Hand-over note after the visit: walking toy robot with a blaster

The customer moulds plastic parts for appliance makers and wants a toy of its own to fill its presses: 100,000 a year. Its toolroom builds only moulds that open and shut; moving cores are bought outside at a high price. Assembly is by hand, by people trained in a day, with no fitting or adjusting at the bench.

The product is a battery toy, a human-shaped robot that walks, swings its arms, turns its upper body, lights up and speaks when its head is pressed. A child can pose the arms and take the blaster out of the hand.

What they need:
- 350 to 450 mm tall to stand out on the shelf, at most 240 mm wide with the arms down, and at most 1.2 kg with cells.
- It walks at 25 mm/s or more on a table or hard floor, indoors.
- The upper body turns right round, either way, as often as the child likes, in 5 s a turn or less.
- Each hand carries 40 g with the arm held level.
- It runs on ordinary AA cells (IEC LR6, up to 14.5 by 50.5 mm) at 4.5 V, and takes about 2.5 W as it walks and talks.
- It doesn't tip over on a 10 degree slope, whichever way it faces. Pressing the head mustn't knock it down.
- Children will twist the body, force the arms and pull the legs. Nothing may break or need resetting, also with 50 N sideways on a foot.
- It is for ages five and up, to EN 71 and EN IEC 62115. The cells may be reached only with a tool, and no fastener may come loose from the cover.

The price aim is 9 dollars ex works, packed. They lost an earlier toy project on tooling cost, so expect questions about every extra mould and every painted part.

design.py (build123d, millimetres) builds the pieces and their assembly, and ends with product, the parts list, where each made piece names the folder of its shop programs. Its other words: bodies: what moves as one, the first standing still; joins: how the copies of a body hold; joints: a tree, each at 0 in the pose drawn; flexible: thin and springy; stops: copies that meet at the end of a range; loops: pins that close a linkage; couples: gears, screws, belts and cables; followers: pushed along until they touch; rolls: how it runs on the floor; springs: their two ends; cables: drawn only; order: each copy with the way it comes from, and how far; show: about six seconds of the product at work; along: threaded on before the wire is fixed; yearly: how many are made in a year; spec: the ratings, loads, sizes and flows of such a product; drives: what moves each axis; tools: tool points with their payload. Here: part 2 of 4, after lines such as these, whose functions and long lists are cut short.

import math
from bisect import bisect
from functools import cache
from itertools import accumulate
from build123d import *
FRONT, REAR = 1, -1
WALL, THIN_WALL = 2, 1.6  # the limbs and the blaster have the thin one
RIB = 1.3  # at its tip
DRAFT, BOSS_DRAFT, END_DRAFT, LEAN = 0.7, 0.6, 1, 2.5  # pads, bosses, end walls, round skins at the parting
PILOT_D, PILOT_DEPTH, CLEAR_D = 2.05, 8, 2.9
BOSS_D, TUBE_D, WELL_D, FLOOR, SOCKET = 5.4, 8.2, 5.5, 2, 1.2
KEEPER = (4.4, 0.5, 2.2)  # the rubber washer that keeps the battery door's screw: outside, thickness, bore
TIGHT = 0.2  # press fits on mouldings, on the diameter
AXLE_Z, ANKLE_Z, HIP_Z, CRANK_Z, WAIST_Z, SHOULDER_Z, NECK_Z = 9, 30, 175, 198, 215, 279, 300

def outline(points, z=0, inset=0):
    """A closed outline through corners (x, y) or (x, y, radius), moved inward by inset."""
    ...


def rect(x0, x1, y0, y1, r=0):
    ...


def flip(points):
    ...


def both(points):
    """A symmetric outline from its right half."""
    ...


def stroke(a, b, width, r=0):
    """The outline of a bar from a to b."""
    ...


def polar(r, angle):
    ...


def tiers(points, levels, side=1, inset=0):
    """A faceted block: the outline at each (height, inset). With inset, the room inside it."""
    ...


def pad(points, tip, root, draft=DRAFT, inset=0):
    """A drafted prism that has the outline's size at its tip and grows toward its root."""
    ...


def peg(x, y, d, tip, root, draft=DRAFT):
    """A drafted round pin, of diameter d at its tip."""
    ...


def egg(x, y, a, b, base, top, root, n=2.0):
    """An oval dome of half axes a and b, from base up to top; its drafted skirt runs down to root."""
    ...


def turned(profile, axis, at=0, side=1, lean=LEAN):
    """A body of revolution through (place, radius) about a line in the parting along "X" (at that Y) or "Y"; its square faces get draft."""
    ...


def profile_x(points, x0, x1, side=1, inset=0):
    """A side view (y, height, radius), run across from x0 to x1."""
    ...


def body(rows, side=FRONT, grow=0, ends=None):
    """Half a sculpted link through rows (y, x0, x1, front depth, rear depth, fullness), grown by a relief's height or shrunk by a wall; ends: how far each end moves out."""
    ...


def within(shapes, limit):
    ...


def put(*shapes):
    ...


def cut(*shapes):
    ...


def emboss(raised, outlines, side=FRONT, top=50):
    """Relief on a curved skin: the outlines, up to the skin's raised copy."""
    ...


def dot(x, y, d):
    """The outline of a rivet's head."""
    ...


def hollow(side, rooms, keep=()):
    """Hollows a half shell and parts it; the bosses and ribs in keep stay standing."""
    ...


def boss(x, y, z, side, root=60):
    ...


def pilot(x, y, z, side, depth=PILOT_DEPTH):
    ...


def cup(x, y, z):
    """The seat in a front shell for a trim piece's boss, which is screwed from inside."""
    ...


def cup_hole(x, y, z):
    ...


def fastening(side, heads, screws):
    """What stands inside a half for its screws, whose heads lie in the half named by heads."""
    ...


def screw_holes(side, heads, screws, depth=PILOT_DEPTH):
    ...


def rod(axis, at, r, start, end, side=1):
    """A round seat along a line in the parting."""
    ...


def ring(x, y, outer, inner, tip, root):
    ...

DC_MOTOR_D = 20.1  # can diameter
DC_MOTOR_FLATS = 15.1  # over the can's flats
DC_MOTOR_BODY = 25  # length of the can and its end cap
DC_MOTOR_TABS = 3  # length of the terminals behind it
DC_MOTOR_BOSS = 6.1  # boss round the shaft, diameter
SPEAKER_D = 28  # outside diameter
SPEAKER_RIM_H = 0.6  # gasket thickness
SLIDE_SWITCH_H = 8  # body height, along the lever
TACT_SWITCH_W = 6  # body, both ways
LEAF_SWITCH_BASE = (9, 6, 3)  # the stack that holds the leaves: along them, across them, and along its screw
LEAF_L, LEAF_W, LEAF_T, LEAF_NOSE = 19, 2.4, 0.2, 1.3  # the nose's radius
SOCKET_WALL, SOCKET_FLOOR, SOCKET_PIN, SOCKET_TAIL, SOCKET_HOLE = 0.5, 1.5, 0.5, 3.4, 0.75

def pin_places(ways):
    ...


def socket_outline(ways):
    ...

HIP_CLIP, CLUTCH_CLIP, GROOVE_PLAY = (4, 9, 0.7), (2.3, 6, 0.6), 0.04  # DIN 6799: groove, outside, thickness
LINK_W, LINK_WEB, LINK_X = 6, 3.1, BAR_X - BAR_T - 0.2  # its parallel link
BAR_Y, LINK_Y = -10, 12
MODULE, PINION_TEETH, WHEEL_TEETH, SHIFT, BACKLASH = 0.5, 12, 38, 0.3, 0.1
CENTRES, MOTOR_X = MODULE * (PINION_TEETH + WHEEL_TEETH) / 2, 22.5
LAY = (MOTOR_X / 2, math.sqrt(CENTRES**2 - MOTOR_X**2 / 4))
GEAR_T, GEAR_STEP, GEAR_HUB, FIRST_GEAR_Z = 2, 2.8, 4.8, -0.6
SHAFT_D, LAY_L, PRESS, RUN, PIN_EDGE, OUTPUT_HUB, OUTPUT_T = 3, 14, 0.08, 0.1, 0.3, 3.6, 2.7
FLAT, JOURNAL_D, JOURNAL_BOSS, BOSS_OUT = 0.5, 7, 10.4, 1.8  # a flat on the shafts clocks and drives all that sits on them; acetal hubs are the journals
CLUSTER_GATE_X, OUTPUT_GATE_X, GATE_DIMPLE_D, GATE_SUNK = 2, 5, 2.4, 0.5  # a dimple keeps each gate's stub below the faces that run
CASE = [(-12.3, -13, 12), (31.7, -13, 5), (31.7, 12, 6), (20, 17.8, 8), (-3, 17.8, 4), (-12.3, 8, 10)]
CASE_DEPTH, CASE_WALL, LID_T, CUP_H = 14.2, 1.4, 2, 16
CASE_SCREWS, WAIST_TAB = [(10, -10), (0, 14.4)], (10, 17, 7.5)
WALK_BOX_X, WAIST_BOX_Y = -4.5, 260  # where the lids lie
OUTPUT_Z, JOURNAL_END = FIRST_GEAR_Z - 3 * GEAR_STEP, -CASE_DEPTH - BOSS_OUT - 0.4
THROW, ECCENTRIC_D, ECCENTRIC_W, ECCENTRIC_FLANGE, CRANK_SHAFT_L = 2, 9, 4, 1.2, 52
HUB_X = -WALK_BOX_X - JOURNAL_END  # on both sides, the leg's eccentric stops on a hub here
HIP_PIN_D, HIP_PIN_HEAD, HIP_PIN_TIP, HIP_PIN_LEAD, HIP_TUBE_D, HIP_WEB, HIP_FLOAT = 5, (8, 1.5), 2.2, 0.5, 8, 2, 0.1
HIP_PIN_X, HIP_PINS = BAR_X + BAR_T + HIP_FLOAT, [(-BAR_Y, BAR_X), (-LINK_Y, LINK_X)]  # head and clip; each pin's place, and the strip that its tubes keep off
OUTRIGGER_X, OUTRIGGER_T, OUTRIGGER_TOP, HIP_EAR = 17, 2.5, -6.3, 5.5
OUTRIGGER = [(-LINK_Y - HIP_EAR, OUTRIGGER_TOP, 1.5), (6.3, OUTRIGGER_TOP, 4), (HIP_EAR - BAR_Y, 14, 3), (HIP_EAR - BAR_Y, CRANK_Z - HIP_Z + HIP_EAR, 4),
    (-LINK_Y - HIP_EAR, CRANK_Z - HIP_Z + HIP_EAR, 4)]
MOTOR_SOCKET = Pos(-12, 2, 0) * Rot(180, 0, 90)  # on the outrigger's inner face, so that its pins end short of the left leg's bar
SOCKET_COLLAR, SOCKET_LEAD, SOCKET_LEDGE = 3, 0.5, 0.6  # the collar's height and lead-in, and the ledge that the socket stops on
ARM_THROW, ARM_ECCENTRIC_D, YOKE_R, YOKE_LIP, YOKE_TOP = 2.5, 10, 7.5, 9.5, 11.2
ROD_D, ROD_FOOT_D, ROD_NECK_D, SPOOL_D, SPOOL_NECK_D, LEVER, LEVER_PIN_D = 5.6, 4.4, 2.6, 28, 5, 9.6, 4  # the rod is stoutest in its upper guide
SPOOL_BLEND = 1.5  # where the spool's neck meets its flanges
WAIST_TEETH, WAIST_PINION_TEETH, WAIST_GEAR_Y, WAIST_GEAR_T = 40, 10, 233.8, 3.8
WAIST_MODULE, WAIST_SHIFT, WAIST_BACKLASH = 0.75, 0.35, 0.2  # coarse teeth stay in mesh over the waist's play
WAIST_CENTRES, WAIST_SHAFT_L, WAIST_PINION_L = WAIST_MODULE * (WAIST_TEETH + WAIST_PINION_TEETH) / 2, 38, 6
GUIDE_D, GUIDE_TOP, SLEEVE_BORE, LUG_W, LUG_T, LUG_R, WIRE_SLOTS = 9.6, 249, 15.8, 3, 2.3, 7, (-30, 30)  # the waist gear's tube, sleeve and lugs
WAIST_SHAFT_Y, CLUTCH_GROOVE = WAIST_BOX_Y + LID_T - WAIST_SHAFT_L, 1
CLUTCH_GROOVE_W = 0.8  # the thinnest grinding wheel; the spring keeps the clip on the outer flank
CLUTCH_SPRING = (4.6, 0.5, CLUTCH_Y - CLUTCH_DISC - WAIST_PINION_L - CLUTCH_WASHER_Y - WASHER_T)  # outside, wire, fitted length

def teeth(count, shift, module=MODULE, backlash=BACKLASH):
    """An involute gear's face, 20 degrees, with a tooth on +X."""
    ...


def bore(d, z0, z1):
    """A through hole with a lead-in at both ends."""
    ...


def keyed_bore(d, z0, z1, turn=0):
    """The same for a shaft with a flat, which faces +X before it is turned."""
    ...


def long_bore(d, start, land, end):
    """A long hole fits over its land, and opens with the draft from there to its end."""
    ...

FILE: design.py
def plain_spring(outer, wire, length):
    with BuildPart() as spring:
        Cylinder(outer / 2, length, align=(Align.CENTER, Align.CENTER, Align.MIN))
        Cylinder(outer / 2 - wire, 3 * length, mode=Mode.SUBTRACT)
    return spring.part


def make_clutch_spring():
    return plain_spring(*CLUTCH_SPRING)


def lug_windows():
    """The ways through the waist gear by which the mould reaches the tops of its lugs."""
    lug = SPIGOT_TOP - SPIGOT_PLATE - 0.05 - WAIST_GEAR_Y
    return [pad(rect(-LUG_W / 2 - 0.4, LUG_W / 2 + 0.4, s * (GUIDE_D / 2 - 0.5), s * (LUG_R + 0.3)), lug, GUIDE_TOP - WAIST_GEAR_Y + 1, BOSS_DRAFT) for s in (1, -1)]


def guide_bore():
    return peg(0, 0, ROD_D + 0.25, GUIDE_TOP - WAIST_GEAR_Y, SPIGOT_TOP - SPIGOT_PLATE - LUG_T - 1 - WAIST_GEAR_Y, 0.55)


def make_waist_gear():
    """Its sleeve carries both slip rings and its tube guides the push rod. The pelvis halves close round its two lugs, which key it and hold it down."""
    foot, lug = SPIGOT_TOP + 0.05 - WAIST_GEAR_Y, SPIGOT_TOP - SPIGOT_PLATE - 0.05 - WAIST_GEAR_Y
    (d1, t1, y1), (d2, t2, _) = SLIP_RINGS
    low, high, shoulder = (d1 + TIGHT) / 2 - t1, (d2 + TIGHT) / 2 - t2, y1 + SLIP_RING_H - WAIST_GEAR_Y
    with BuildPart() as gear:
        extrude(teeth(WAIST_TEETH, -WAIST_SHIFT, WAIST_MODULE, WAIST_BACKLASH), WAIST_GEAR_T, dir=(0, 0, 1))
        cut(peg(0, 0, 24, WALL, WAIST_GEAR_T + 1))
        with BuildSketch(Plane.XZ):  # a seat for each ring, with its lead-in
            Polygon((SLEEVE_BORE / 2, 0), (SLEEVE_BORE / 2 + 0.12, foot), (low - 0.3, foot), (low, shoulder - RING_SEAT), (low, shoulder), (high - 0.2, shoulder),
                (high, -RING_SEAT), (high, 0), align=None)
        revolve(axis=Axis.Z)
        put(peg(0, 0, GUIDE_D, GUIDE_TOP - WAIST_GEAR_Y, 1, BOSS_DRAFT), peg(0, 0, GUIDE_D, lug - LUG_T, 1, BOSS_DRAFT),
            pad(rect(-LUG_W / 2, LUG_W / 2, -LUG_R, LUG_R), lug - LUG_T, lug, 0))
        cut(guide_bore(), *lug_windows())
        cut(*(pad(rect(7, 12, -1.2, 1.2), y + SLIP_RING_H - 0.8 - WAIST_GEAR_Y, foot - 1).rotate(Axis.Z, angle) for (_, _, y), angle in zip(SLIP_RINGS, WIRE_SLOTS)))  # a ring goes on with its wire in a slot
    return gear.part


def gate_dimple(x, face):
    return peg(x, 0, GATE_DIMPLE_D, face - GATE_SUNK, face + GATE_SUNK, 10)


def make_cluster_gear():
    length = 2 * GEAR_STEP - 0.4
    with BuildPart() as gear:
        extrude(teeth(WHEEL_TEETH, -SHIFT), GEAR_T, dir=(0, 0, -1))
        extrude(teeth(PINION_TEETH, SHIFT), length, dir=(0, 0, -1))
        Cylinder(GEAR_HUB / 2, 0.6)  # thrust face
        Cylinder((SHAFT_D + RUN) / 2, 3 * length, mode=Mode.SUBTRACT)
        cut(gate_dimple(CLUSTER_GATE_X, 0.3))
    return gear.part


def make_output_gear():
    with BuildPart() as gear:
        extrude(Pos(0, 0, 0.3) * teeth(WHEEL_TEETH, -SHIFT), OUTPUT_T, dir=(0, 0, -1))
        put(peg(0, 0, JOURNAL_D + 2, -OUTPUT_HUB, -1, 0), peg(0, 0, JOURNAL_D, JOURNAL_END - OUTPUT_Z, -1, 0))
        chamfer(gear.edges().group_by(Axis.Z)[0], PIN_EDGE)
        cut(keyed_bore(SHAFT_D - PRESS, JOURNAL_END - OUTPUT_Z, 0.3), gate_dimple(OUTPUT_GATE_X, 0.3))
    return gear.part


def make_gear_case():
    floor = CASE_WALL - CASE_DEPTH
    with BuildPart() as case:
        put(pad(CASE, -CASE_DEPTH, 0, inset=0.17))
        cut(pad(CASE, floor, 1, inset=CASE_WALL + 0.15))
        put(*(peg(x, y, BOSS_D, 0, floor - 0.5, BOSS_DRAFT) for x, y in CASE_SCREWS), peg(*LAY, 5, floor + 1.4, floor - 0.5),
            peg(0, 0, JOURNAL_BOSS, -CASE_DEPTH - BOSS_OUT, floor - 0.5))
        cut(*(pilot(x, y, 0, REAR, 11) for x, y in CASE_SCREWS), peg(*LAY, SHAFT_D, 0.95 - LAY_L, 0, 0), bore(JOURNAL_D + RUN, -CASE_DEPTH - BOSS_OUT, floor))
    return case.part


def motor_outline(play):
    """The 130 motor's can, flats toward X."""
    r, flat = DC_MOTOR_D / 2 + play, DC_MOTOR_FLATS / 2 + play
    h = math.sqrt(r * r - flat * flat)
    a, b, c, d = (MOTOR_X + flat, h), (MOTOR_X - flat, h), (MOTOR_X - flat, -h), (MOTOR_X + flat, -h)
    return Wire([Edge.make_three_point_arc(a, (MOTOR_X, r), b), Edge.make_line(b, c), Edge.make_three_point_arc(c, (MOTOR_X, -r), d), Edge.make_line(d, a)])


def motor_prism(tip_play, root_play, tip, root):
    return Solid.make_loft([Pos(0, 0, tip) * motor_outline(tip_play), Pos(0, 0, root) * motor_outline(root_play)], ruled=True)


def gear_lid(ear):
    with BuildPart() as lid:
        put(pad(CASE, LID_T, 0, 0), pad(ear, LID_T, 0, 2))
        put(motor_prism(1.4, 1.6, LID_T + CUP_H, 1), peg(0, 0, 5, FIRST_GEAR_Z - GEAR_STEP + 0.4, 1))
        cut(motor_prism(0.03, 0.2, LID_T, LID_T + CUP_H + 1))
        cut(peg(MOTOR_X, 0, DC_MOTOR_BOSS + 0.1, -1, 3, 0), peg(*LAY, SHAFT_D, 1.05, -1, 0), peg(0, 0, SHAFT_D + RUN, -3.2, 3, 0.55),
            *(peg(x, y, CLEAR_D, -1, 3, 0) for x, y in CASE_SCREWS))
        put(*(pad(o, -1.2, 1, 0) for o in (rect(28.6, 30.1, -4, 4), rect(16, 22, -11.4, -10), rect(15.5, 18, 14.9, 16.2))))  # keys that centre the case
    return lid.part


def make_waist_lid():
    """A forked tab screws the waist's gearbox into the chest."""
    x, y, z = WAIST_TAB
    with BuildPart() as lid:
        add(gear_lid(rect(x - 3, x + FLOOR + 3, y - 4, y + 4.2, 1.5)))
        put(pad(rect(x, x + FLOOR, y - 3.6, y + 3.6), z + 2.6, 1, 0.55))
        cut(pad(rect(x - 1, x + FLOOR + 1, y - CLEAR_D / 2, y + CLEAR_D / 2), z - CLEAR_D / 2, z + 4, 0.55))
    return lid.part


def make_hip_lid():
    """The walking gearbox's lid also carries the two steel hip pins, in tubes that keep the right leg in its place."""
    down = CRANK_Z - HIP_Z
    with BuildPart() as lid:
        add(gear_lid([(-LINK_Y - HIP_EAR, down + HIP_EAR, 5), (-LINK_Y - HIP_EAR, down - 4, 3), (-8, 4), (20, 12), (HIP_EAR - BAR_Y, down + HIP_EAR, 5)]))
        put(pad(rect(-LINK_Y, -BAR_Y, down - HIP_WEB / 2, down + HIP_WEB / 2), 0.6 - LINK_X - WALK_BOX_X, 1, 0.55))  # ties the two tubes into one beam
        for x, strip in HIP_PINS:
            end = HIP_FLOAT - strip - WALK_BOX_X
            put(peg(x, down, HIP_TUBE_D, end, 1, 0.55), peg(x, down, HIP_TUBE_D + 2.4, LID_T + 3, 1, 2))
            cut(Pos(x, down) * long_bore(HIP_PIN_D + 0.04, LID_T, -0.8, end), peg(x, down, HIP_TUBE_D - TIGHT, LID_T, LID_T + 4, 0))  # the outrigger's tube is pressed into this cup
    return lid.part


def make_outrigger():
    """Pressed into the lid and cradled in the pelvis, it bears the crank and both hip pins close beside the left leg."""
    down, lid, socket = CRANK_Z - HIP_Z, WALK_BOX_X + LID_T - OUTRIGGER_X, socket_outline(2)
    with BuildPart() as plate:
        put(pad(OUTRIGGER, OUTRIGGER_T, 0, 0), peg(0, 0, JOURNAL_BOSS, HUB_X - 0.4 - OUTRIGGER_X, 1, 0))
        cut(bore(JOURNAL_D + RUN, 0, HUB_X - 0.4 - OUTRIGGER_X))
        put(MOTOR_SOCKET * pad(socket, SOCKET_COLLAR, -1, inset=-RIB))
        cut(MOTOR_SOCKET * pad(socket, 0, SOCKET_COLLAR + 1, 0, PRESS / 2), MOTOR_SOCKET * pad(socket, SOCKET_COLLAR - SOCKET_LEAD, SOCKET_COLLAR + 1, 30, PRESS / 2))
        cut(MOTOR_SOCKET * pad(socket, 1, -OUTRIGGER_T - 1, inset=SOCKET_LEDGE))  # window for the socket's pins and leads
        for x, strip in HIP_PINS:
            end, r = strip - HIP_FLOAT - OUTRIGGER_X, HIP_TUBE_D / 2
            with BuildSketch(Plane.XZ.offset(-down).shift_origin((x, down, 0))):
                Polygon((0, lid), (r - 0.3, lid), (r, lid + 0.5), (r, lid + 3), (r + 0.2, 1), (r + 0.2, end), (0, end), align=None)
            revolve(axis=Axis((x, down, 0), (0, 0, 1)))
            cut(Pos(x, down) * long_bore(HIP_PIN_D + 0.04, end, end - 3.3, lid))
    return plate.part


def make_hip_pin():
    """Its head bears on Z = 0; a clip sits in the groove at its tip."""
    (head, height), (groove, _, width), span = HIP_PIN_HEAD, HIP_CLIP, 2 * HIP_PIN_X
    with BuildPart() as pin:
        with BuildSketch(Plane.XZ):
            Polygon((0, -height), (head / 2, -height), (head / 2, 0), (HIP_PIN_D / 2, 0), (HIP_PIN_D / 2, span), (groove / 2, span), (groove / 2, span + width + GROOVE_PLAY),
                (HIP_PIN_D / 2, span + width + GROOVE_PLAY), (HIP_PIN_D / 2, span + HIP_PIN_TIP - HIP_PIN_LEAD), (HIP_PIN_D / 2 - HIP_PIN_LEAD, span + HIP_PIN_TIP),
                (0, span + HIP_PIN_TIP), align=None)
        revolve(axis=Axis.Z)
    return pin.part


def make_eccentric():
    """One of them turned over lies half a turn from the other, on the same flat."""
    with BuildPart() as eccentric:
        put(peg(THROW, 0, ECCENTRIC_D, ECCENTRIC_W, -0.5, 0), peg(THROW, 0, ECCENTRIC_D + 3, -ECCENTRIC_FLANGE, 0, 0))
        chamfer(eccentric.edges().group_by(Axis.Z)[-1], 0.2)
        cut(keyed_bore(SHAFT_D - PRESS, -ECCENTRIC_FLANGE, ECCENTRIC_W, 90), peg(THROW + 1.7, 0, 2.4, 0.6, 5))
    return eccentric.part


def make_arm_eccentric():
    """It slides on as far as the flat goes. Its long hub is the crank's journal in the outrigger."""
    end, flange, r, d = HUB_X + ECCENTRIC_W / 2, ECCENTRIC_W + ECCENTRIC_FLANGE, JOURNAL_D / 2, SHAFT_D + 0.04
    with BuildPart() as eccentric:
        put(peg(ARM_THROW, 0, ARM_ECCENTRIC_D, 0, flange, 0), peg(ARM_THROW, 0, ARM_ECCENTRIC_D + 3, flange, ECCENTRIC_W, 0))
        with BuildSketch(Plane.XZ):
            Polygon((0, flange - 0.5), (r + 0.2, flange - 0.5), (r, end - 4.2), (r, end - PIN_EDGE), (r - PIN_EDGE, end), (0, end), align=None)
        revolve(axis=Axis.Z)
        cut(keyed_bore(d, 0, end, 90), peg(ARM_THROW + 1.8, 0, 3, ECCENTRIC_W - 0.6, -1))
        cut(*within([peg(0, 0, d, end - 7.5, -1, 0.55)], pad(rect(-d, d, -d, d / 2 - FLAT), end - 7.5, -1, 0.55)))  # the bore fits under the journal; the rest has draft
    return eccentric.part


def steel_pin(d, length):
    with BuildPart() as pin:
        Cylinder(d / 2, length, align=(Align.CENTER, Align.CENTER, Align.MIN))
        chamfer(pin.edges().filter_by(GeomType.CIRCLE), PIN_EDGE)
    return pin.part


def crank_flats():
    """From each end to where a hub stops: the output gear's, and the arm eccentric's. The middle gear runs on the round between them."""
    return [(0, CRANK_SHAFT_L / 2 + WALK_BOX_X + OUTPUT_Z + 0.3), ((CRANK_SHAFT_L - ECCENTRIC_W) / 2, CRANK_SHAFT_L)]


def waist_flats():
    return [(0, WAIST_BOX_Y + OUTPUT_Z + 0.3 - WAIST_SHAFT_Y)]


def flatted_shaft(length, flats):
    with BuildPart() as shaft:
        add(steel_pin(SHAFT_D, length))
        for start, end in flats:
            with Locations((SHAFT_D / 2 - FLAT, 0, start)):
                Box(SHAFT_D, SHAFT_D, end - start, align=(Align.MIN, Align.CENTER, Align.MIN), mode=Mode.SUBTRACT)
    return shaft.part


def make_crank_shaft():
    return flatted_shaft(CRANK_SHAFT_L, crank_flats())


def make_waist_shaft():
    with BuildPart() as shaft:
        add(flatted_shaft(WAIST_SHAFT_L, waist_flats()))
        with BuildSketch(Plane.XY.offset(CLUTCH_GROOVE)):
            Circle(SHAFT_D)
            Circle(CLUTCH_CLIP[0] / 2, mode=Mode.SUBTRACT)
        extrude(amount=CLUTCH_GROOVE_W, mode=Mode.SUBTRACT)
    return shaft.part


def make_yoke():
    """It rides on the arm eccentric; the push rod's head slides sideways into its T-slot."""
    half = ARM_THROW + 0.3
    with BuildPart() as yoke:
        with BuildSketch():
            SlotCenterToCenter(2 * half, 2 * YOKE_R)
            RectangleRounded(ROD_FOOT_D + 4.4, YOKE_TOP, 1, align=(Align.CENTER, Align.MIN))
            SlotCenterToCenter(2 * half, ARM_ECCENTRIC_D + 0.2, mode=Mode.SUBTRACT)
            with Locations((0, YOKE_R)):
                Rectangle(ROD_FOOT_D + 0.1, YOKE_LIP - YOKE_R, align=(Align.CENTER, Align.MIN), mode=Mode.SUBTRACT)
                Rectangle(ROD_NECK_D + 0.1, YOKE_TOP, align=(Align.CENTER, Align.MIN), mode=Mode.SUBTRACT)
        extrude(amount=ECCENTRIC_W / 2 - 0.2, both=True)
    return yoke.part


def make_push_rod():
    """A round stem through the waist, and a greased spool that rocks the shoulders whichever way the torso faces.
    It is glass-filled, so that it stays upright under the rocker's pin until both shoulders slip."""
    top, free, gap = SHOULDER_Z - CRANK_Z, GUIDE_TOP - CRANK_Z + ARM_THROW + 0.6, LEVER_PIN_D / 2 + 0.1
    r, neck, rim = ROD_FOOT_D / 2, ROD_NECK_D / 2, SPOOL_D / 2
    flare = [(SPOOL_NECK_D / 2, gap - 0.4, SPOOL_BLEND), (SPOOL_NECK_D / 2 + 3, gap + 0.6), (0, gap + 0.6)]
    barrel = Solid.revolve(Face(outline([(x, top + s * y, *blend) for s in (1, -1) for x, y, *blend in flare[::s]])), 360, Axis.Y)
    with BuildPart() as push_rod:
        put(turned([(YOKE_R + 0.04, r - 0.4), (YOKE_R + 0.4, r), (YOKE_LIP - 0.04, r), (YOKE_LIP - 0.04, neck), (YOKE_TOP + 0.2, neck), (YOKE_TOP + 0.8, r),
            (23, r), (28, ROD_D / 2), (free + 1, ROD_D / 2), (free + 3, 2), (top - gap - 2.5, 2), (top - gap - 1.5, rim), (top + gap + 1.5, rim), (top + gap + 2.5, 2)], "Y", lean=0.6))
        for side in (1, -1):  # the free length is ribbed; the groove is narrowest on the parting
            put(pad(rect(-4.5, 4.5, free, top - gap - 1.5), side * 0.9, 0, 0), pad(rect(-0.8, 0.8, free, top - gap - 1.5), side * 4.5, 0, 2))
            cut(pad(rect(-SPOOL_D, SPOOL_D, top - gap, top + gap), 0, side * SPOOL_D, 0.55).cut(barrel))
    return push_rod.part


# ---------------------------------------------------------------- pelvis
PELVIS = ((165, -30, 30, 28, 28, 3.5), (178, -39, 39, 35, 34, 3.8), (193, -44, 44, 37.5, 35, 4), (203, -41, 41, 37.5, 33.5, 4), (WAIST_Z, -37.5, 37.5, 36, 31, 4))
LEG_OPENING = [(12, 155), (12, 165.6), (44, 192.5), (60, 192.5), (60, 155)]
POUCH, POUCH_LEVELS = [(31, 197), (46, 197, 2), (46, 205, 6), (41.5, 214, 2), (31, 214)], [(-3, 0), (15, 0.4), (19, 2.5)]
PELVIS_FRONT_SCREWS = [(x, 193, -14) for x in (-31.5, 31.5)]
PELVIS_REAR_SCREWS = [(x, 207, 15) for x in (-31, 31)]
BELT_PLATE = both([(8.5, 213), (17.5, 199), (13.5, 180)])
BELT_STRIP = [(12, 213), (31.5, 213), (31.5, 205), (17.3, 205)]
BELT_PEGS, BELT_PEG_D = [(0, 186), (-25, 209), (25, 209)], 3.5
SPIGOT_R, COLLAR_R, TORSO_FLOOR, SPIGOT_TOP, SPIGOT_PLATE, CAM_RISE = 13, 18, (216.6, 220.2), 223.7, 1.8, 3.2  # greased
SLIP_RINGS, SLIP_RING_H, RING_SEAT = [(20, 0.5, 224.6), (22, 1, 229.8)], 4, 3  # outside diameter, wall, lower edge


def cradle(place, x, y, side, tip, room=0):
    """A rib with the gearbox's outline notched into it; room: how far the gearbox can slide toward +X."""
    return pad(rect(*x, *y), side * tip, side * 45, BOSS_DRAFT).cut(*(Pos(shift, 0, 0) * place * pad(CASE, -20, 8, 0, -0.05) for shift in {0, room}))


def pelvis_half(side):
    (low, top), under = TORSO_FLOOR, SPIGOT_TOP - SPIGOT_PLATE
    slab = lambda y0, y1, tip, root: pad(rect(-20, 20, y0, y1), side * tip, side * root, 0.55)
    drum = lambda r: rod("Y", 0, r, 205, 230, side)
    with BuildPart() as pelvis:
        put(body(PELVIS, side))
        if side == FRONT:
            pipe = stroke((17.5, 181), (38, 198), 4.2, 1.8)
            emboss(body(PELVIS, side, 1.4), [pipe, flip(pipe), rect(21, 29, 199.5, 202, 1), rect(-29, -21, 199.5, 202, 1)], top=40)
            coils = [stroke((x + 1.05, y - 1.25), (x - 1.05, y + 1.25), 1.3) for x, y in ((21.5 + 1.7 * k, 184.3 + 1.4 * k) for k in range(4))]
            emboss(body(PELVIS, side, 2.2), [f(o) for f in (list, flip) for o in (*coils, dot(19, 182.3, 2.6))], top=40)  # the pipes are ribbed, and end in knobs
            put(*(peg(x, y, 9, 36, 25, 3) for x, y, _ in PELVIS_FRONT_SCREWS))
        put(*(tiers(o, POUCH_LEVELS, side) for o in (POUCH, flip(POUCH))), pad(both([(2, 161.5), (3.6, 166.5)]), side * 27, -side))
        put(*(pad(rect(s * (x - 2.8), s * x, y, y + 1.6), side * 11, -side) for s in (1, -1) for x, y in ((47, 199), (47, 202.2), (46.4, 205.4), (45, 208.6))))  # ribs on the pouches
        put(*within([drum(COLLAR_R)], slab(WAIST_Z - 1.4, SPIGOT_TOP - 0.2, 20, -1)))  # the spigot, and the groove that the torso turns in
        cut(slab(low - 0.1, top + 0.15, -1, 20).cut(drum(SPIGOT_R)))
        if side == FRONT:  # cam for the home switch
            cam = outline(both([(12, 12.5), (1.8, COLLAR_R + CAM_RISE, 3)]))
            put(*within([pad(rect(-14, 14, top + 0.6, SPIGOT_TOP - 0.5), 23, 10)], Solid.extrude(Plane.XZ.offset(-top) * Face(cam), (0, 5, 0))))
        keep = [*fastening(side, FRONT, PELVIS_FRONT_SCREWS), *fastening(side, REAR, PELVIS_REAR_SCREWS), pad(rect(-4.5, 4.5, WAIST_Z, WAIST_Z + 1.8), 0, side * 15),
            *(pad(rect(s * (LUG_W / 2 + 0.05), s * (LUG_W / 2 + 1.6), under - LUG_T - 0.3, under + 1), side * (GUIDE_D / 2 + 0.2), side * 15, BOSS_DRAFT) for s in (1, -1))]  # these grip the waist gear's lug
        case = (WALK_BOX_X - CASE_DEPTH, WALK_BOX_X + LID_T)
        brace = [OUTRIGGER_X + (OUTRIGGER_T + s * RIB) / 2 for s in (-1, 1)]  # ribs that cradle the outrigger
        if side == FRONT:
            behind = case[1] + DC_MOTOR_BODY + DC_MOTOR_TABS / 2 + 0.1
            keep += [cradle(WALK_BOX, (-11.7, -10.4), (177, 214), side, 21), pad(rect(behind + 0.2, behind + 1.5, CRANK_Z - 3, CRANK_Z + 3), 19, 45, BOSS_DRAFT),
                     pad(rect(*brace, HIP_Z + 1.5, HIP_Z + 8), HIP_EAR - BAR_Y + 0.05, 45, BOSS_DRAFT)]
        else:
            keep += [cradle(WALK_BOX, (-11.7, -10.4), (184, 214), side, 0),
                     pad(rect(case[0] - 1.6, case[1] + 1.6, CRANK_Z - 0.7, CRANK_Z + 0.7), -10.6, -45,
                         BOSS_DRAFT).cut(pad(rect(case[0] - 0.05, case[1] + 0.05, 190, 206), CASE[0][0] - 0.05, 0)),
                     pad(rect(*brace, HIP_Z + 3, 214), -2, -45, BOSS_DRAFT).cut(pad(rect(12, 24, HIP_Z, CRANK_Z - OUTRIGGER_TOP + 0.05), -LINK_Y - HIP_EAR - 0.05, 1, 0.55))]
        rooms = [body(PELVIS, side, -WALL), *(tiers(o, POUCH_LEVELS, side, WALL) for o in (POUCH, flip(POUCH))),
            *within([drum(SPIGOT_R - WALL)], slab(210, under - 0.05, 12, -1))]
        hollow(side, rooms, keep)
        cut(*(pad(o, -side, side * 40) for o in (LEG_OPENING, flip(LEG_OPENING))), *(pad(rect(s * 9, s * 16, 160, 168.5), side * 21, -side) for s in (1, -1)),
            rod("Y", 0, ROD_FOOT_D / 2 + 0.15, 213, 218, side), rod("Y", 0, GUIDE_D / 2 + 0.1, under - 0.5, SPIGOT_TOP + 1, side))
        cut(*screw_holes(side, FRONT, PELVIS_FRONT_SCREWS, 10), *screw_holes(side, REAR, PELVIS_REAR_SCREWS, 10))
        cut(pad(rect(3.5, 7.4, under - 0.5, SPIGOT_TOP + 1), side * 1.8, -side))  # the slip rings' wires lie in this notch
        if side == FRONT:
            cut(*(peg(x, y, BELT_PEG_D + 0.1, 30, 45, 0) for x, y in BELT_PEGS))
    return pelvis.part


def make_pelvis_front():
    return pelvis_half(FRONT)


def make_pelvis_rear():
    return pelvis_half(REAR)


def make_belt_plate():
    under = body(PELVIS, FRONT, 0.1)
    with BuildPart() as belt:
        emboss(body(PELVIS, FRONT, 1.3), [rect(-22, 22, 206.5, 211.5)], top=42)
        emboss(body(PELVIS, FRONT, 2.2), [BELT_PLATE, BELT_STRIP, flip(BELT_STRIP)], top=42)
        emboss(body(PELVIS, FRONT, 2.9), [rect(-3.6, 3.6, 180.6, 212.4), *(rect(s * 8.6, s * 10.2, 183, 207) for s in (1, -1)),
            *(rect(s * x, s * (x + 1.6), 206, 212) for s in (1, -1) for x in (22.5, 25.5, 28.5))], top=42)
        put(*(ring(x, y, 4, 1.2, z, z - 3) for x, y, z in ((0, 207, 41), (0, 197, 41.3), (0, 186, 40.6), (19, 209, 39.6), (-19, 209, 39.6))))  # hollow rivets
        cut(under)
        put(*(peg(x, y, BELT_PEG_D, z - 4.5, z, 0) for (x, y), z in zip(BELT_PEGS, (38, 36.2, 36.2))))
    return belt.part


def slip_ring(d, wall, _):
    with BuildPart() as band:
        Cylinder(d / 2, SLIP_RING_H, align=(Align.CENTER, Align.CENTER, Align.MIN))
        Cylinder(d / 2 - wall, 3 * SLIP_RING_H, mode=Mode.SUBTRACT)
    return band.part


def make_lower_slip_ring():
    return slip_ring(*SLIP_RINGS[0])


def make_upper_slip_ring():
    return slip_ring(*SLIP_RINGS[1])


# ---------------------------------------------------------------- torso
TORSO = ((TORSO_FLOOR[0], -36.5, 36.5, 33, 31, 4), (226, -39.5, 39.5, 36, 34, 4), (240, -43.5, 43.5, 38, 36, 4), (256, -48, 48, 38, 37, 4),
    (275, -48, 48, 37.5, 37, 4), (290, -46, 46, 35, 36, 4), (NECK_Z, -43, 43, 27, 33, 4))
SHOULDER_FACE = [(33, 262), (47, 253), (58, 257.5, 1.5), (58, 301, 3), (54, 308.5, 3), (35.5, 308.5, 2), (33, 303)]
SHOULDER_SIDE = [(245, -6), (254, 14), (265, 30, 5), (291, 31, 6), (302, 23, 4), (307.6, 12, 4), (308.4, -6)]
COLLAR_FACE, COLLAR_SIDE = [(17.5, 295), (32, 295), (26, 309.5, 1), (18.5, 309.5)], [(290, -6), (290, 25), (300.5, 24), (308.6, 9, 2), (309.2, -6)]
CHEST_Z, BACK_Z = 40, -40
CHEST, CHEST_LEVELS = both([(13, 219.6), (30, 235), (38.2, 238), (37, 288), (27, 297.6)]), [(18, -1.2), (CHEST_Z - 1.5, -0.5), (CHEST_Z, 0.6)]
PACK, PACK_LEVELS = both([(33, 218.6, 3), (39.5, 246, 6), (39.5, 298.6, 4)]), [(18, -0.5), (-BACK_Z - 1.5, 0), (-BACK_Z, 1.2)]
TORSO_SCREWS = [(s * x, y, z) for s in (1, -1) for x, y, z in ((48.5, 295, 12), (48.5, 263.5, 12), (32.5, 239, 16))]
NECK_R, NECK_DECK, NECK_FLANGE_R, NECK_LUG_R, NECK_LUG_W, NECK_TURN, NECK_RING = 11.4, 3.6, 14, 17.5, 7, 30, (20, 2)
HUB_R, HUB_RIB_X, JOINT_RING = 8, 43, (13, 2)
DOOR = [(0.3, 296), (26, 296), (35, 287), (35, 276), (36.5, 276), (36.5, 239), (27, 239), (28, 236), (12, 221), (0.3, 221)]
SIDE_BLOCKS = [(240, 250.5), (252, 263), (264.5, 275)]  # ribbed steps on each frame's outer edge
PANEL = [(3, 292), (24, 292), (31.5, 285.5), (31.5, 278), (22, 278), (20, 240), (3, 240)]
PANEL_TABS = [rect(8, 18, 291, 294), rect(7, 16, 237.5, 241)]
CROWN = ((214, -60, 60, 45, 45, 2.4), (236, -60, 60, 51, 51, 2.4), (260, -60, 60, 53, 53, 2.4), (284, -60, 60, 50.5, 50.5, 2.4), (302, -60, 60, 45, 45, 2.4))
FRAME_SCREWS = [(9.5, 230.5, 38.5), (27.5, 258, 38.5)]
CHEST_LED = (12, 272)
CELL_D, CELL_L, CELL_PITCH, CELL_Y, CELL_Z = 14.3, 50.3, 14.7, 273.5, -31.4  # IEC LR6 (AA)
BAY_X, BAY_FLOOR, CONTACT_T, CONTACT_W, CONTACT_DOME = 28, -24, 0.4, 10, 0.7
HATCH, HATCH_T, HATCH_HOOKS, HATCH_SCREW = (-34, 37, 249.5, 297), 1.8, (260, 287), (33, 262)
SPEAKER_AT, SPEAKER_STAND, POWER_SWITCH_AT = (-3, 235.4), 6, (21, 227.5)
SPEAKER_CLAMPS = [(SPEAKER_AT[0] + x, SPEAKER_AT[1] + y) for x, y in (polar(16.7, 215), polar(16.7, 35))]
POWER_CLAMP = (POWER_SWITCH_AT[0], POWER_SWITCH_AT[1] + 6.2)
SOCKETS = {"Chest": (8, 1.5, -18, 0), "Back": (4, 15, -6, 90), "Head": (3, 2, 19, 0), "Waist": (2, -11, 19, 0)}  # JST PH, no two alike: ways, place and turn
BOARD_SIZE, BOARD_CORNER, BOARD_AT, BOARD_T, BOARD_HOLES = (38, 44), 2, (-15.5, 269, 27), 1.6, [(-15, -18), (15, 18)]
WIPER_L, WIPER_W, WIPER_SLIT, WIPER_T, WIPER_REACH, WIPER_EYE, WIPER_BITE = 27, 2.4, 0.5, 0.3, 20, 5, 0.1  # from its screw to its tip
WIPER_PEG_X, WIPER_PEG_D = 4.2, 1.5  # two pegs clock it within 0.3 mm at the ring
WIPER_BEND_X, WIPER_BEND, WIPER_FREE, WIPER_R, WIPER_K = 7.5, 15, 6, 0.6, 0.43  # bent 6 degrees further than it sits: 1.6 mm and 0.6 N on its ring
WIPERS = [(s * WIPER_REACH, y + SLIP_RING_H / 2, WIPER_T + (d / 2 - WIPER_BITE + polar(WIPER_REACH - WIPER_BEND_X, WIPER_BEND)[1]) / polar(1, WIPER_BEND)[0]) for s,
    (d, _, y) in zip((1, -1), SLIP_RINGS)]
HOME_AT, HOME_STROKE = (-LEAF_L, 222.2, COLLAR_R + CAM_RISE + LEAF_NOSE), 2.6  # the root of the home switch's leaves; the cam leaves 1.6 mm of margin one way and 1.9 the other
HOME_SCREW = (HOME_AT[0] - LEAF_SWITCH_BASE[0] / 2, HOME_AT[1], HOME_AT[2] + LEAF_SWITCH_BASE[2] / 2)
OUT_OF_MESH = 2  # the waist's gearbox lies this far out in the open chest while the legs are laid in
WAIST_SCREW = (WAIST_CENTRES + WAIST_TAB[1], WAIST_BOX_Y + WAIST_TAB[2], WAIST_TAB[0] + FLOOR + 0.05)


def block(face, view, side, inset=0):
    """An armour block from its front view and its side view."""
    return within([pad(face, side * 32, -side * (3 + inset), 1, inset)], profile_x([(y, z - 2 * inset * (z < 0), *r) for y, z, *r in view], -70, 70, side, inset))[0]


def torso_skin(side):
    put(body(TORSO, side))
    put(*(block(f(SHOULDER_FACE), SHOULDER_SIDE, side) for f in (list, flip)))
    put(*(block(f(COLLAR_FACE), COLLAR_SIDE, side) for f in (list, flip)))
    put(*(block(f([(41, 298), (51, 298), (51, 310), (41, 310)]), [(298, -5), (298, 27.6), (303.2, 24.2), (308.7, 12.6), (309.1, -5)], side) for f in (list, flip)))  # pads on the shoulders


def torso_rooms(side):
    return [body(TORSO, side, -WALL), *(block(f(SHOULDER_FACE), SHOULDER_SIDE, side, WALL) for f in (list, flip)),
        *(block(f(COLLAR_FACE), COLLAR_SIDE, side, WALL) for f in (list, flip))]


def torso_ribs(side):
    return [*fastening(side, REAR, TORSO_SCREWS),
            *(pad(rect(s * HUB_RIB_X - 0.7, s * HUB_RIB_X + 0.7, SHOULDER_Z - 11, SHOULDER_Z + 11), 0, side * 45, BOSS_DRAFT) for s in (1, -1)),
            pad(rect(-16, 16, NECK_Z - NECK_DECK, NECK_Z + 1), 0, side * 45, 0.55), pad(rect(-17.5, 17.5, TORSO_FLOOR[0], TORSO_FLOOR[1] - 0.15), 0, side * 45, 0.55)]


def torso_seats(side):
    return [rod("X", SHOULDER_Z, HUB_R + 0.2, 37, 62, side), rod("X", SHOULDER_Z, HUB_R + 0.2, -62, -37, side), rod("Y", 0, NECK_R + 0.2, 292, 303, side),
        rod("Y", 0, SPIGOT_R + 0.2, 214, 222, side)]


def board_screws():
    return [(BOARD_AT[0] - x, BOARD_AT[1] + y) for x, y in BOARD_HOLES]


def make_torso_front():
    stop = NECK_LUG_R * math.sin(math.radians(NECK_TURN)) + NECK_LUG_W / 2 * math.cos(math.radians(NECK_TURN))
    behind = WAIST_BOX_Y + LID_T + DC_MOTOR_BODY + DC_MOTOR_TABS / 2 + 0.1
    frame_screws = [(s * x, y, z) for s in (1, -1) for x, y, z in FRAME_SCREWS]
    with BuildPart() as torso:
        torso_skin(FRONT)
        put(tiers(CHEST, CHEST_LEVELS))
        put(ring(50, 291, 6, 3, 32.6, 27), ring(-51, 289, 4.4, 2, 32, 27), ring(-45, 281, 5, 2.4, 32.4, 27), ring(-51, 272, 4, 1.8, 31.6, 27),
            ring(-51, 266.8, 4, 1.8, 31.4, 26), ring(51, 282, 4.4, 2, 32.4, 27))  # dials
        put(*(pad(stroke(a, b, 1.5), 32, 26) for a, b in (((41, 284), (47, 289.5)), ((49, 277), (55, 277)), ((52, 275.5), (52, 267)), ((-48, 291), (-41, 287)))))  # pipes
        put(*(pad(rect(x, x + 6, y + 2.2 * k, y + 2.2 * k + 1), 32, 26) for x, y in ((-47, 270), (41, 275.5)) for k in range(3)))  # vents
        put(*(peg(s * x, y, 2.4, z, z - 9, 2) for s in (1, -1) for x, y, z in ((44, 301, 27.2), (48, 301, 27.2), (41.4, 248, 29.8), (41, 244, 28.5))))  # rivets on the shoulders and flanks
        put(pad(rect(-17, 17, 297, 299.2), 31, 20), *(pad(rect(s * 5, s * 12, 297.2, 299), 34.5, 30) for s in (1, -1)))  # plate with two tabs before the neck
        keep = [*torso_ribs(FRONT), *(cup(*s) for s in frame_screws), *(boss(x, y, BOARD_AT[2], FRONT) for x, y in board_screws()),
            *(boss(*w, FRONT) for w in (*WIPERS, HOME_SCREW, WAIST_SCREW)),
            *(pad(rect(x - WIPER_PEG_X - 1.2, x + WIPER_PEG_X + 1.2, y - 0.9, y + 0.9), z, 45, BOSS_DRAFT) for x, y, z in WIPERS),
            *(pad(rect(HOME_SCREW[0] + x - 0.7, HOME_SCREW[0] + x + 0.7, 217, HOME_AT[1] - LEAF_SWITCH_BASE[1] / 2 - 0.1), HOME_AT[2] - 1.5, 45, BOSS_DRAFT) for x in (-3.6, 3.6)),  # these keep the home switch level
            cradle(WAIST_BOX, (4.2, 46), (WAIST_BOX_Y - 7.2, WAIST_BOX_Y - 5.9), FRONT, 21, OUT_OF_MESH),
            pad(rect(WAIST_CENTRES - 3, WAIST_CENTRES + 3, behind + 0.2, behind + 1.5), 19, 45, BOSS_DRAFT),
            *(pad(rect(s * stop, s * (stop + 3), NECK_Z - NECK_DECK - 2.1, NECK_Z - 1), 10, 45, BOSS_DRAFT) for s in (1, -1))]
        hollow(FRONT, [*torso_rooms(FRONT), tiers(CHEST, CHEST_LEVELS, inset=WALL)], keep)
        put(*(peg(x + s * WIPER_PEG_X, y, WIPER_PEG_D, z - 1, z + 0.5, 0) for x, y, z in WIPERS for s in (1, -1)))
        cut(*torso_seats(FRONT))
        cut(*screw_holes(FRONT, REAR, TORSO_SCREWS, 11), *(cup_hole(*s) for s in frame_screws), *(pilot(x, y, BOARD_AT[2], FRONT, 9) for x, y in board_screws()),
            *(pilot(*w, FRONT, 12) for w in (*WIPERS, WAIST_SCREW)), pilot(*HOME_SCREW, FRONT, 6),
            *(peg(s * CHEST_LED[0], CHEST_LED[1], 5.2, 36, 42, 0) for s in (1, -1)))
    return torso.part


def contact_spans():
    """Each cell contact's end of the bay, and the cells that it serves."""
    return [(-1, -1, -1), (1, -1, 0), (-1, 0, 1), (1, 1, 1)]

def make_torso_rear():
    half, inside, (sx, sy), (px, py) = 1.5 * CELL_PITCH + 0.1, BACK_Z + WALL, SPEAKER_AT, POWER_SWITCH_AT
    case = (WAIST_BOX_Y - CASE_DEPTH, WAIST_BOX_Y + LID_T)
    speaker_back, switch_back = inside + SPEAKER_STAND + SPEAKER_RIM_H + 0.5, inside + SLIDE_SWITCH_H
    with BuildPart() as torso:
        torso_skin(REAR)
        put(tiers(PACK, PACK_LEVELS, REAR))
        keep = [*torso_ribs(REAR), pad(rect(-BAY_X - 1.6, BAY_X + 1.6, CELL_Y - half - 1.6, NECK_Z + 1), BAY_FLOOR + 1.8, -45),
            boss(*HATCH_SCREW, BACK_Z + 9.5, REAR),
                cradle(WAIST_BOX, (5.2, 39), (WAIST_BOX_Y - 3.2, WAIST_BOX_Y - 1.9), REAR, 0),
                pad(rect(WAIST_CENTRES - 0.7, WAIST_CENTRES + 0.7, case[0] - 1.8, case[1] + 1.8), -7, -45,
                    BOSS_DRAFT).cut(pad(rect(10, 28, case[0] - 0.05, case[1] + 0.05), CASE[0][0] - 0.05, 0)),
                peg(sx, sy, SPEAKER_D, inside + SPEAKER_STAND,
                    -45).fuse(*(pad(stroke(SPEAKER_AT, to, w), inside + SPEAKER_STAND, -45) for to,
                    w in (*((c, 4.6) for c in SPEAKER_CLAMPS), ((sx, 251), 12)))).cut(peg(sx, sy, SPEAKER_D - 3.6, -46, -30)),
                    *(peg(x, y, 5, speaker_back, -45, BOSS_DRAFT) for x, y in SPEAKER_CLAMPS),
                peg(*POWER_CLAMP, 5, switch_back, -45, BOSS_DRAFT),
                pad(rect(px - 7.8, px + 7.8, py - 4.9, py + 4.9), inside + 4, -45).cut(pad(rect(px - 6.4, px + 6.4, py - 3.5, py + 3.5), -46, -30, 0))]
        hollow(REAR, [*torso_rooms(REAR), tiers(PACK, PACK_LEVELS, REAR, WALL)], keep)
        cut(*torso_seats(REAR))
        cut(pad(rect(-BAY_X, BAY_X, CELL_Y - half, CELL_Y + half), BAY_FLOOR, -45, 0.55))
        for end, first, last in contact_spans():  # slotted ribs grip each contact plate by its edges
            edges = (CELL_Y + first * CELL_PITCH - CONTACT_W / 2 - 1.26, CELL_Y + last * CELL_PITCH + CONTACT_W / 2 - 0.04)
            put(*(pad(rect(end * (BAY_X - 1.6), end * (BAY_X + 1), y - k, y + 2.3 - k), BAY_FLOOR - 12.4, BAY_FLOOR + 0.5, BOSS_DRAFT) for k, y in enumerate(edges)))
            cut(pad(rect(end * (BAY_X - CONTACT_T + 0.03), end * BAY_X, edges[0] + 1.3, edges[1]), CELL_Z + CONTACT_W / 2, BAY_FLOOR - 13, 0))
            if first == last:
                cut(pad(rect(end * (BAY_X - 1.2), end * BAY_X, CELL_Y + first * CELL_PITCH - 2, CELL_Y + first * CELL_PITCH + 2), BAY_FLOOR + 3,
                    BAY_FLOOR - 0.01, 0))  # its solder tab
        put(*(pad(rect(-15, 15, CELL_Y + k * CELL_PITCH - 0.6, CELL_Y + k * CELL_PITCH + 0.6), BAY_FLOOR - 3, BAY_FLOOR + 0.5) for k in (-0.5, 0.5)))
        cut(*screw_holes(REAR, REAR, TORSO_SCREWS), pilot(*HATCH_SCREW, BACK_Z, FRONT), *(pilot(x, y, speaker_back, REAR, 8.1) for x, y in SPEAKER_CLAMPS),
            pilot(*POWER_CLAMP, switch_back, REAR, 8.6))
        cut(*(pad(rect(sx - w, sx + w, sy + y - 1, sy + y + 1, 0.9), inside + 1, -42, 0) for y, w in ((-8, 7), (-4, 10), (0, 11), (4, 10), (8, 7))))  # speaker grille
        cut(pad(rect(px - 4.5, px + 4.5, py - 2, py + 2), inside + 1, -42, 0),
            *(pad(rect(HATCH[0] - 0.1, HATCH[0] + 3.8, y - 4.2, y + 4.2), inside + 0.5, -42, 0) for y in HATCH_HOOKS))
    return torso.part


def make_battery_door():
    x0, inside = HATCH[0], BACK_Z + WALL + 0.1
    with BuildPart() as door:
        put(tiers(rect(*HATCH, 3), [(-BACK_Z, 0), (HATCH_T - BACK_Z - 0.6, 0.1), (HATCH_T - BACK_Z, 0.7)], REAR))
        put(*(pad(rect(x - 0.6, x + 0.6, CELL_Y - 20, CELL_Y + 20), BACK_Z + 1.2, BACK_Z - 0.5) for x in (-12, 12)))  # these keep the cells down
        for y in HATCH_HOOKS:
            put(pad(rect(x0, x0 + 1.6, y - 4, y + 4), inside + 1.4, BACK_Z - 0.3, 0), pad(rect(x0 - 1.8, x0 + 1, y - 4, y + 4), inside + 1.4, inside, 0))
        cut(peg(*HATCH_SCREW, CLEAR_D, -45, -38, 0), peg(*HATCH_SCREW, KEEPER[0] + 0.1, BACK_Z - KEEPER[1], -38, 0))
    return door.part


@cache
def make_chest_frame_left():
    crown = lambda grow: body(CROWN, FRONT, grow)
    pockets = [[(2, 222.8), (11.3, 222.8), (24.5, 235.3), (2, 235.8)], [(22, 241), (34.7, 241), (34.7, 274.3), (23.8, 274.3)]]
    with BuildPart() as frame:
        put(*within([pad(DOOR, 56, CHEST_Z, 0.6, 0.17)], crown(0)))
        relief = {0.8: [[(1.2, 293.6), (24.7, 293.6), (33.1, 286.2), (33.1, 276.4), (23.5, 276.4), (21.6, 238.4), (1.2, 238.4)]],  # rim round the panel
            1.8: [[(19.5, 240.5), (24.5, 240.5), (30.5, 250, 14), (30.5, 266, 14), (25, 275), (21, 275)], [(3, 223.5), (11.2, 223.5), (24.5, 236), (3, 236)],
                *(rect(32, 36.2, *y) for y in SIDE_BLOCKS)],  # shield, chin plate, side blocks
            2.4: [*(dot(x, y, 2.4) for x, y in ((5.5, 226), (10, 226), (5.5, 233.4), (24.3, 245), (25.3, 268.5))), stroke((25.6, 249), (26.3, 264.5), 2.2, 0.9),
                *(rect(32.3, 35.9, low + up, low + up + 1.5) for low, _ in SIDE_BLOCKS[:2] for up in (1.8, 4.6, 7.4))]}  # rivets, bead and ribs
        for rise, outlines in relief.items():
            put(*within([pad(o, 56, CHEST_Z + 1, 0.6, 0.3) for o in outlines], crown(rise)))
        cut(pad(PANEL, CHEST_Z - 1, 58, 0.6))
        for pocket in within([pad(o, 56, CHEST_Z - 1, 0.6, 0.15) for o in pockets], crown(-WALL)):
            cut(pocket.cut(*(boss(*s, FRONT) for s in FRAME_SCREWS)))
        put(*(peg(x, y, BOSS_D, z, CHEST_Z + 0.5, BOSS_DRAFT) for x, y, z in FRAME_SCREWS))
        cut(*(pilot(*s, FRONT) for s in FRAME_SCREWS), *(pad(o, CHEST_Z + 1.3, CHEST_Z - 1, 0, -0.15) for o in PANEL_TABS))
    return frame.part


def make_chest_frame_right():
    return mirror(make_chest_frame_left(), Plane.YZ)


@cache
def make_chest_panel_left():
    crown = lambda grow: body(CROWN, FRONT, grow)
    with BuildPart() as panel:
        put(*within([pad(PANEL, 56, CHEST_Z, 0.6, 0.3)], crown(0.4)))
        put(*(pad(o, CHEST_Z + 1.25, CHEST_Z, 0) for o in PANEL_TABS))
        ribs = [pad(stroke((-2, y), (36, y + 22), 1.6), 41, 56, 0).cut(crown(-1.8)) for y in range(236, 288, 5)]  # these spread the light
        cut(within([pad(PANEL, 56, CHEST_Z - 1, 0.6, 1.7)], crown(-1.3))[0].cut(*(s for r in ribs for s in r.solids())))
    return panel.part


def make_chest_panel_right():
    return mirror(make_chest_panel_left(), Plane.YZ)


def wiper_outline():
    """A solder tail, an eye with three holes, and a leaf that is slit into two fingers."""
    e, w, s, eye = WIPER_EYE / 2, WIPER_W / 2, WIPER_SLIT / 2, WIPER_PEG_X + 1.6
    half = [(-eye - 2.5, w, 0.5), (-eye, w), (-eye + 0.8, e, 1), (eye - 0.8, e, 1), (eye + 0.8, w, 0.5), (WIPER_L, w, 0.3), (WIPER_L, s, 0.3), (WIPER_BEND_X + 3, s, 0.2)]
    return [*((x, -y, *r) for x, y, *r in half), *half[::-1]]


def make_wiper():
    allowance = math.radians(WIPER_BEND) * (WIPER_R + WIPER_K * WIPER_T)
    start, flat = WIPER_BEND_X - allowance / 2, pad(wiper_outline(), WIPER_T, 0, 0)
    eye, leaf = (within([flat], pad(rect(x0, x1, -5, 5), 1, -1, 0))[0] for x0, x1 in ((-10, start), (start + allowance, 40)))
    fold = Axis((start, 0, -WIPER_R), (0, 1, 0))
    with BuildPart() as wiper:
        add([eye, Solid.revolve(eye.faces().sort_by(Axis.X)[-1], WIPER_BEND, fold), leaf.translate((-allowance, 0, 0)).rotate(fold, WIPER_BEND)])
        cut(peg(0, 0, CLEAR_D, -1, 1, 0), *(peg(s * WIPER_PEG_X, 0, WIPER_PEG_D + 0.1, -1, 1, 0) for s in (1, -1)))
    return wiper.part


def make_board():
    with BuildPart() as board:
        with BuildSketch():
            RectangleRounded(*BOARD_SIZE, BOARD_CORNER)
            with Locations(*BOARD_HOLES):
                Circle(CLEAR_D / 2, mode=Mode.SUBTRACT)
            for ways, x, y, turn in SOCKETS.values():
                with Locations(Location((x, y), turn)), Locations(*pin_places(ways)):
                    Circle(SOCKET_HOLE / 2, mode=Mode.SUBTRACT)
        extrude(amount=BOARD_T)
    return board.part


# ---------------------------------------------------------------- head
HELMET = ((311, -15, 15, 17, 17, 2.3), (314.5, -21.5, 21.5, 24.5, 22, 2.3), (322, -27, 27, 28.5, 28, 2.4), (335, -30.5, 30.5, 30, 33, 2.4),
    (350, -32, 32, 30, 36, 2.4), (364, -32.5, 32.5, 31, 36, 2.3),
          (374, -29.5, 29.5, 27.5, 32, 2.2), (382, -22.5, 22.5, 21, 24.5, 2.1), (386.5, -14.5, 14.5, 13.5, 16, 2), (389, -6, 6, 6, 7, 2))
BRIM = ((359.8, -32.8, 32.8, 34.6, 34.6, 2.3), (361.8, -33.4, 33.4, 35.2, 35.2, 2.3), (364, -33.3, 33.3, 33.4, 33.4, 2.3), (367.5, -31, 31, 29.4, 29.4, 2.3))
VISOR = both([(2, 349.5), (5.5, 346.5), (18, 346.5, 5), (25, 351.5, 3), (25, 359.2)])
MOUTH = both([(0, 325), (4, 320.5), (8, 320.5, 3), (14, 326.5, 4), (15, 336)])
JAW = both([(0, 324), (3.7, 319.8), (9, 319.6), (18.3, 323), (18.3, 320), (11, 316.3)])
NOSE, NOSE_ROOM = [(6, 336.2, 4, 350, 24), (5.2, 336.4, 3, 348.5, 31), (3.2, 336.6, 1.8, 341, 34.8)], [(3.6, 338.2, 2.4, 345.5, 22), (2.8, 338.5, 1.6, 344, 31)]  # guard over the nose
RIDGE = both([(7.5, 367), (12.5, 381), (8, 399.6)])
CREST, CREST_TOP, CREST_SLOPE = both([(6.8, 369.5, 1), (11.8, 381.5, 2), (7.4, 399.6, 1)]), (400, 14), 0.6  # its seat leans back
CREST_SCREW = (0, 391.5, 11)
BUTTON_Y, BUTTON_W, BUTTON_FACE, BUTTON_FLANGE, BUTTON_TRAVEL = 378.5, 10, 35, 17, 1
BUTTON_SPARE = 0.5  # the button lands on its switch this much before the helmet's ribs, so that it always clicks
TRIGGER_Z, TRIGGER_SPRING = 9, (4.5, 0.3, 14.5)  # the switch's foot; the spring's outside, wire and fitted length
HEAD_SCREWS = [(s * x, y, 9) for s in (1, -1) for x, y in ((19, 370), (22, 334))]
VISOR_PEGS, FACE_PEGS = [(-17, 353), (17, 353)], [(-9, 329), (9, 329)]
EAR_Y, EAR_X, EAR_R = 354, 34, 15
EAR_KEY = (5.4, 11)
EAR = [(-12, -3), (13, -3), (15.6, 6, 10), (13, 30, 2), (7.5, 30, 2), (-2, 16, 8), (-12.5, 10, 5)]  # seen from the side, toward the back and up
VISOR_LED = (0, 354, 21)


def crest_seat(lift=0):
    """All that lies behind the slope on which the crest sits."""
    y, z = CREST_TOP
    return profile_x([(y + 5, z - 5 * CREST_SLOPE + lift), (360, z + (y - 360) * CREST_SLOPE + lift), (360, -8), (y + 5, -8)], -20, 20)


def helmet_skin(side):
    deck, groove = NECK_Z - NECK_DECK, NECK_RING[0] / 2 - 0.1
    put(body(HELMET, side))
    put(turned([(deck - 2.6, NECK_FLANGE_R), (deck - 0.2, NECK_FLANGE_R), (deck - 0.2, NECK_R), (deck + 0.6, NECK_R), (deck + 0.6, groove), (deck + 3, groove),
        (deck + 3, NECK_R), (NECK_Z + 0.2, NECK_R),
                (NECK_Z + 0.2, 16.4), (303, 15.2), (314, 15.2)], "Y", 0, side))
    put(*within([rod("X", EAR_Y, EAR_R - 0.6, -40, 40, side)], pad(rect(-EAR_X, EAR_X, 330, 380), side * 20, -side * 20, inset=0.4)))  # the ears' seats


def helmet_rooms(side):
    return [body(HELMET, side, -WALL), turned([(290, 7.9), (NECK_Z + 1.2, 7.9), (NECK_Z + 2.4, 13.2), (317, 13.2)], "Y", 0, side),
            *(turned([(s * 22, EAR_R - 3.2), (s * (EAR_X - WALL), EAR_R - 3.2)][::s], "X", EAR_Y, side, 1) for s in (1, -1))]


def ear_notches(side):
    return [pad(rect(s * 30, s * 38, EAR_Y - EAR_KEY[1] / 2 - 0.15, EAR_Y + EAR_KEY[1] / 2 + 0.15), side * (EAR_KEY[0] / 2 + 0.15), -side) for s in (1, -1)]


def make_helmet_front():
    half = BUTTON_W / 2
    nose, nostril = (Solid.make_loft([outline(both([(w, low), (t, high)]), z) for w, low, t, high, z in levels], ruled=True) for levels in (NOSE, NOSE_ROOM))
    with BuildPart() as helmet:
        helmet_skin(FRONT)
        put(body(BRIM))
        cheek = [(19, 320), (30, 320), (36, 342), (26.5, 346), (22, 334)]
        emboss(body(HELMET, FRONT, 1.3), [cheek, flip(cheek)], top=34)
        emboss(body(HELMET, FRONT, 0.7), [JAW, *(f(o) for f in (list, flip) for o in (rect(14.5, 20, 369, 374), rect(22, 26.5, 369, 374), rect(14.5, 22, 376.5, 381),
            rect(13.6, 26, 374.7, 375.8)))], top=34)  # jaw guard, and panels on the crown
        emboss(body(HELMET, FRONT, 1.3), [f(rect(x, x + 1.3, 377.2, 380.3)) for f in (list, flip) for x in (15.4, 17.6, 19.8)], top=34)  # vents
        emboss(body(HELMET, FRONT, 2.2), [f(rect(20.6 + 0.6 * k, 23.6 + 0.6 * k, 323 + 2.6 * k, 324.6 + 2.6 * k)) for f in (list, flip) for k in range(7)], top=34)  # ribbed hoses
        put(*(peg(s * x, y, 3.4, 13, -1, 2) for s in (1, -1) for x, y in ((31.4, 333), (29.6, 326.5))))  # studs on the cheeks
        put(nose, *within([pad(RIDGE, 36, -2)], crest_seat()))
        keep = [*fastening(FRONT, REAR, HEAD_SCREWS), cup(*CREST_SCREW),
            pad(rect(-half - 1.6, half + 1.6, BUTTON_Y - half - 1.6, BUTTON_Y + half + 1.6), BUTTON_FLANGE, 45)]
        hollow(FRONT, [*helmet_rooms(FRONT), nostril, *within([pad(RIDGE, 36, -3, inset=WALL)], crest_seat(-2.3))], keep)
        put(pad(rect(-NECK_LUG_W / 2, NECK_LUG_W / 2, NECK_Z - NECK_DECK - 1.85, NECK_Z - NECK_DECK - 0.4), NECK_LUG_R, 12, 0))  # the neck's stop lug
        cut(pad(VISOR, 12, 31.5, 0.6), pad(MOUTH, 15, 33, 0.6).cut(nose),
            pad(rect(-half - 0.2, half + 0.2, BUTTON_Y - half - 0.2, BUTTON_Y + half + 0.2), 15, 45, 0.55))
        cut(*screw_holes(FRONT, REAR, HEAD_SCREWS, 8), cup_hole(*CREST_SCREW), *ear_notches(FRONT))
    return helmet.part


def make_helmet_rear():
    ridge, grip, stop = [(360, -6), (360, 30), (380, 29, 8), (396, 16, 8), (399.6, 3),
        (399.8, -6)], (TACT_SWITCH_W - TIGHT) / 2, BUTTON_FLANGE - 1.4 - BUTTON_TRAVEL - BUTTON_SPARE
    with BuildPart() as helmet:
        helmet_skin(REAR)
        put(block(RIDGE, ridge, REAR))
        post = pad(rect(-4.4, 4.4, BUTTON_Y - 0.7, BUTTON_Y + 0.7), TRIGGER_Z, -45,
            0.55).fuse(pad(rect(-1.05, 1.05, BUTTON_Y - 4, BUTTON_Y + 4), TRIGGER_Z - 0.2, -45, 0.55),
            *(pad(rect(-2.6, 2.6, BUTTON_Y + s * (grip + 0.3), BUTTON_Y + s * (grip + 1.6)), stop, -45, 0.55) for s in (1, -1)))
        nips = [pad(o, TRIGGER_Z + 3, TRIGGER_Z - 1, 0) for s in (1, -1)
            for o in (rect(-1, 1, BUTTON_Y + s * grip, BUTTON_Y + s * (grip + 1)), rect(s * grip, s * (grip + 1.3), BUTTON_Y - 0.65, BUTTON_Y + 0.65))]
        hollow(REAR, [*helmet_rooms(REAR), block(RIDGE, ridge, REAR, WALL)],
            [*fastening(REAR, REAR, HEAD_SCREWS), post.fuse(*nips), *(peg(x, y, 3.2, 0, -45, BOSS_DRAFT) for x, y in VISOR_PEGS + FACE_PEGS)])
        cut(*screw_holes(REAR, REAR, HEAD_SCREWS), *ear_notches(REAR))
    return helmet.part


def window_piece(window, flange, face, pegs):
    """A piece that fills a window of the helmet from inside; posts of the rear half bear on its pegs."""
    put(*within([pad(flange, 34, 5, 0.6)], body(HELMET, FRONT, -WALL - 0.1)))
    put(*within([pad(window, 34, 8, 0.6, 0.5)], body(HELMET, FRONT, face)))
    cut(*body(HELMET, FRONT, -WALL - 1.5).cut(*(peg(x, y, 3, 0.02, 40, BOSS_DRAFT) for x, y in pegs)).solids())
    put(*(peg(x, y, 3, 0.02, 12, BOSS_DRAFT) for x, y in pegs))


def make_visor():
    x, y, z = VISOR_LED
    with BuildPart() as visor:
        window_piece(VISOR, rect(-25.4, 25.4, 344.5, 361.5, 3), -0.9, VISOR_PEGS)
        ribs = within([pad(rect(s * at - 0.4, s * at + 0.4, 350.6, 358), 34, 15) for s in (1, -1) for at in (4.5, 11, 17.5)], body(HELMET, FRONT, -0.5))
        put(*(rib.cut(body(HELMET, FRONT, -WALL - 0.1)) for rib in ribs))
        put(peg(x, y, 5.8, z, 27.5))
        cut(peg(x, y, 3.2, z + 4.8, z - 1))  # socket for the lamp
    return visor.part


def make_face_plate():
    with BuildPart() as face:
        window_piece(MOUTH, both([(9, 318.5, 3), (16.3, 325, 4), (16.8, 338.5, 2)]), -1.1, FACE_PEGS)
        put(egg(0, 331, 7, 1.5, 27.6, 30, 26.8), egg(0, 327.7, 5.6, 1.5, 27.2, 29.6, 26.4), egg(0, 334.2, 3.2, 1.2, 28, 31, 27.2))  # lips and the tip of the nose
    return face.part
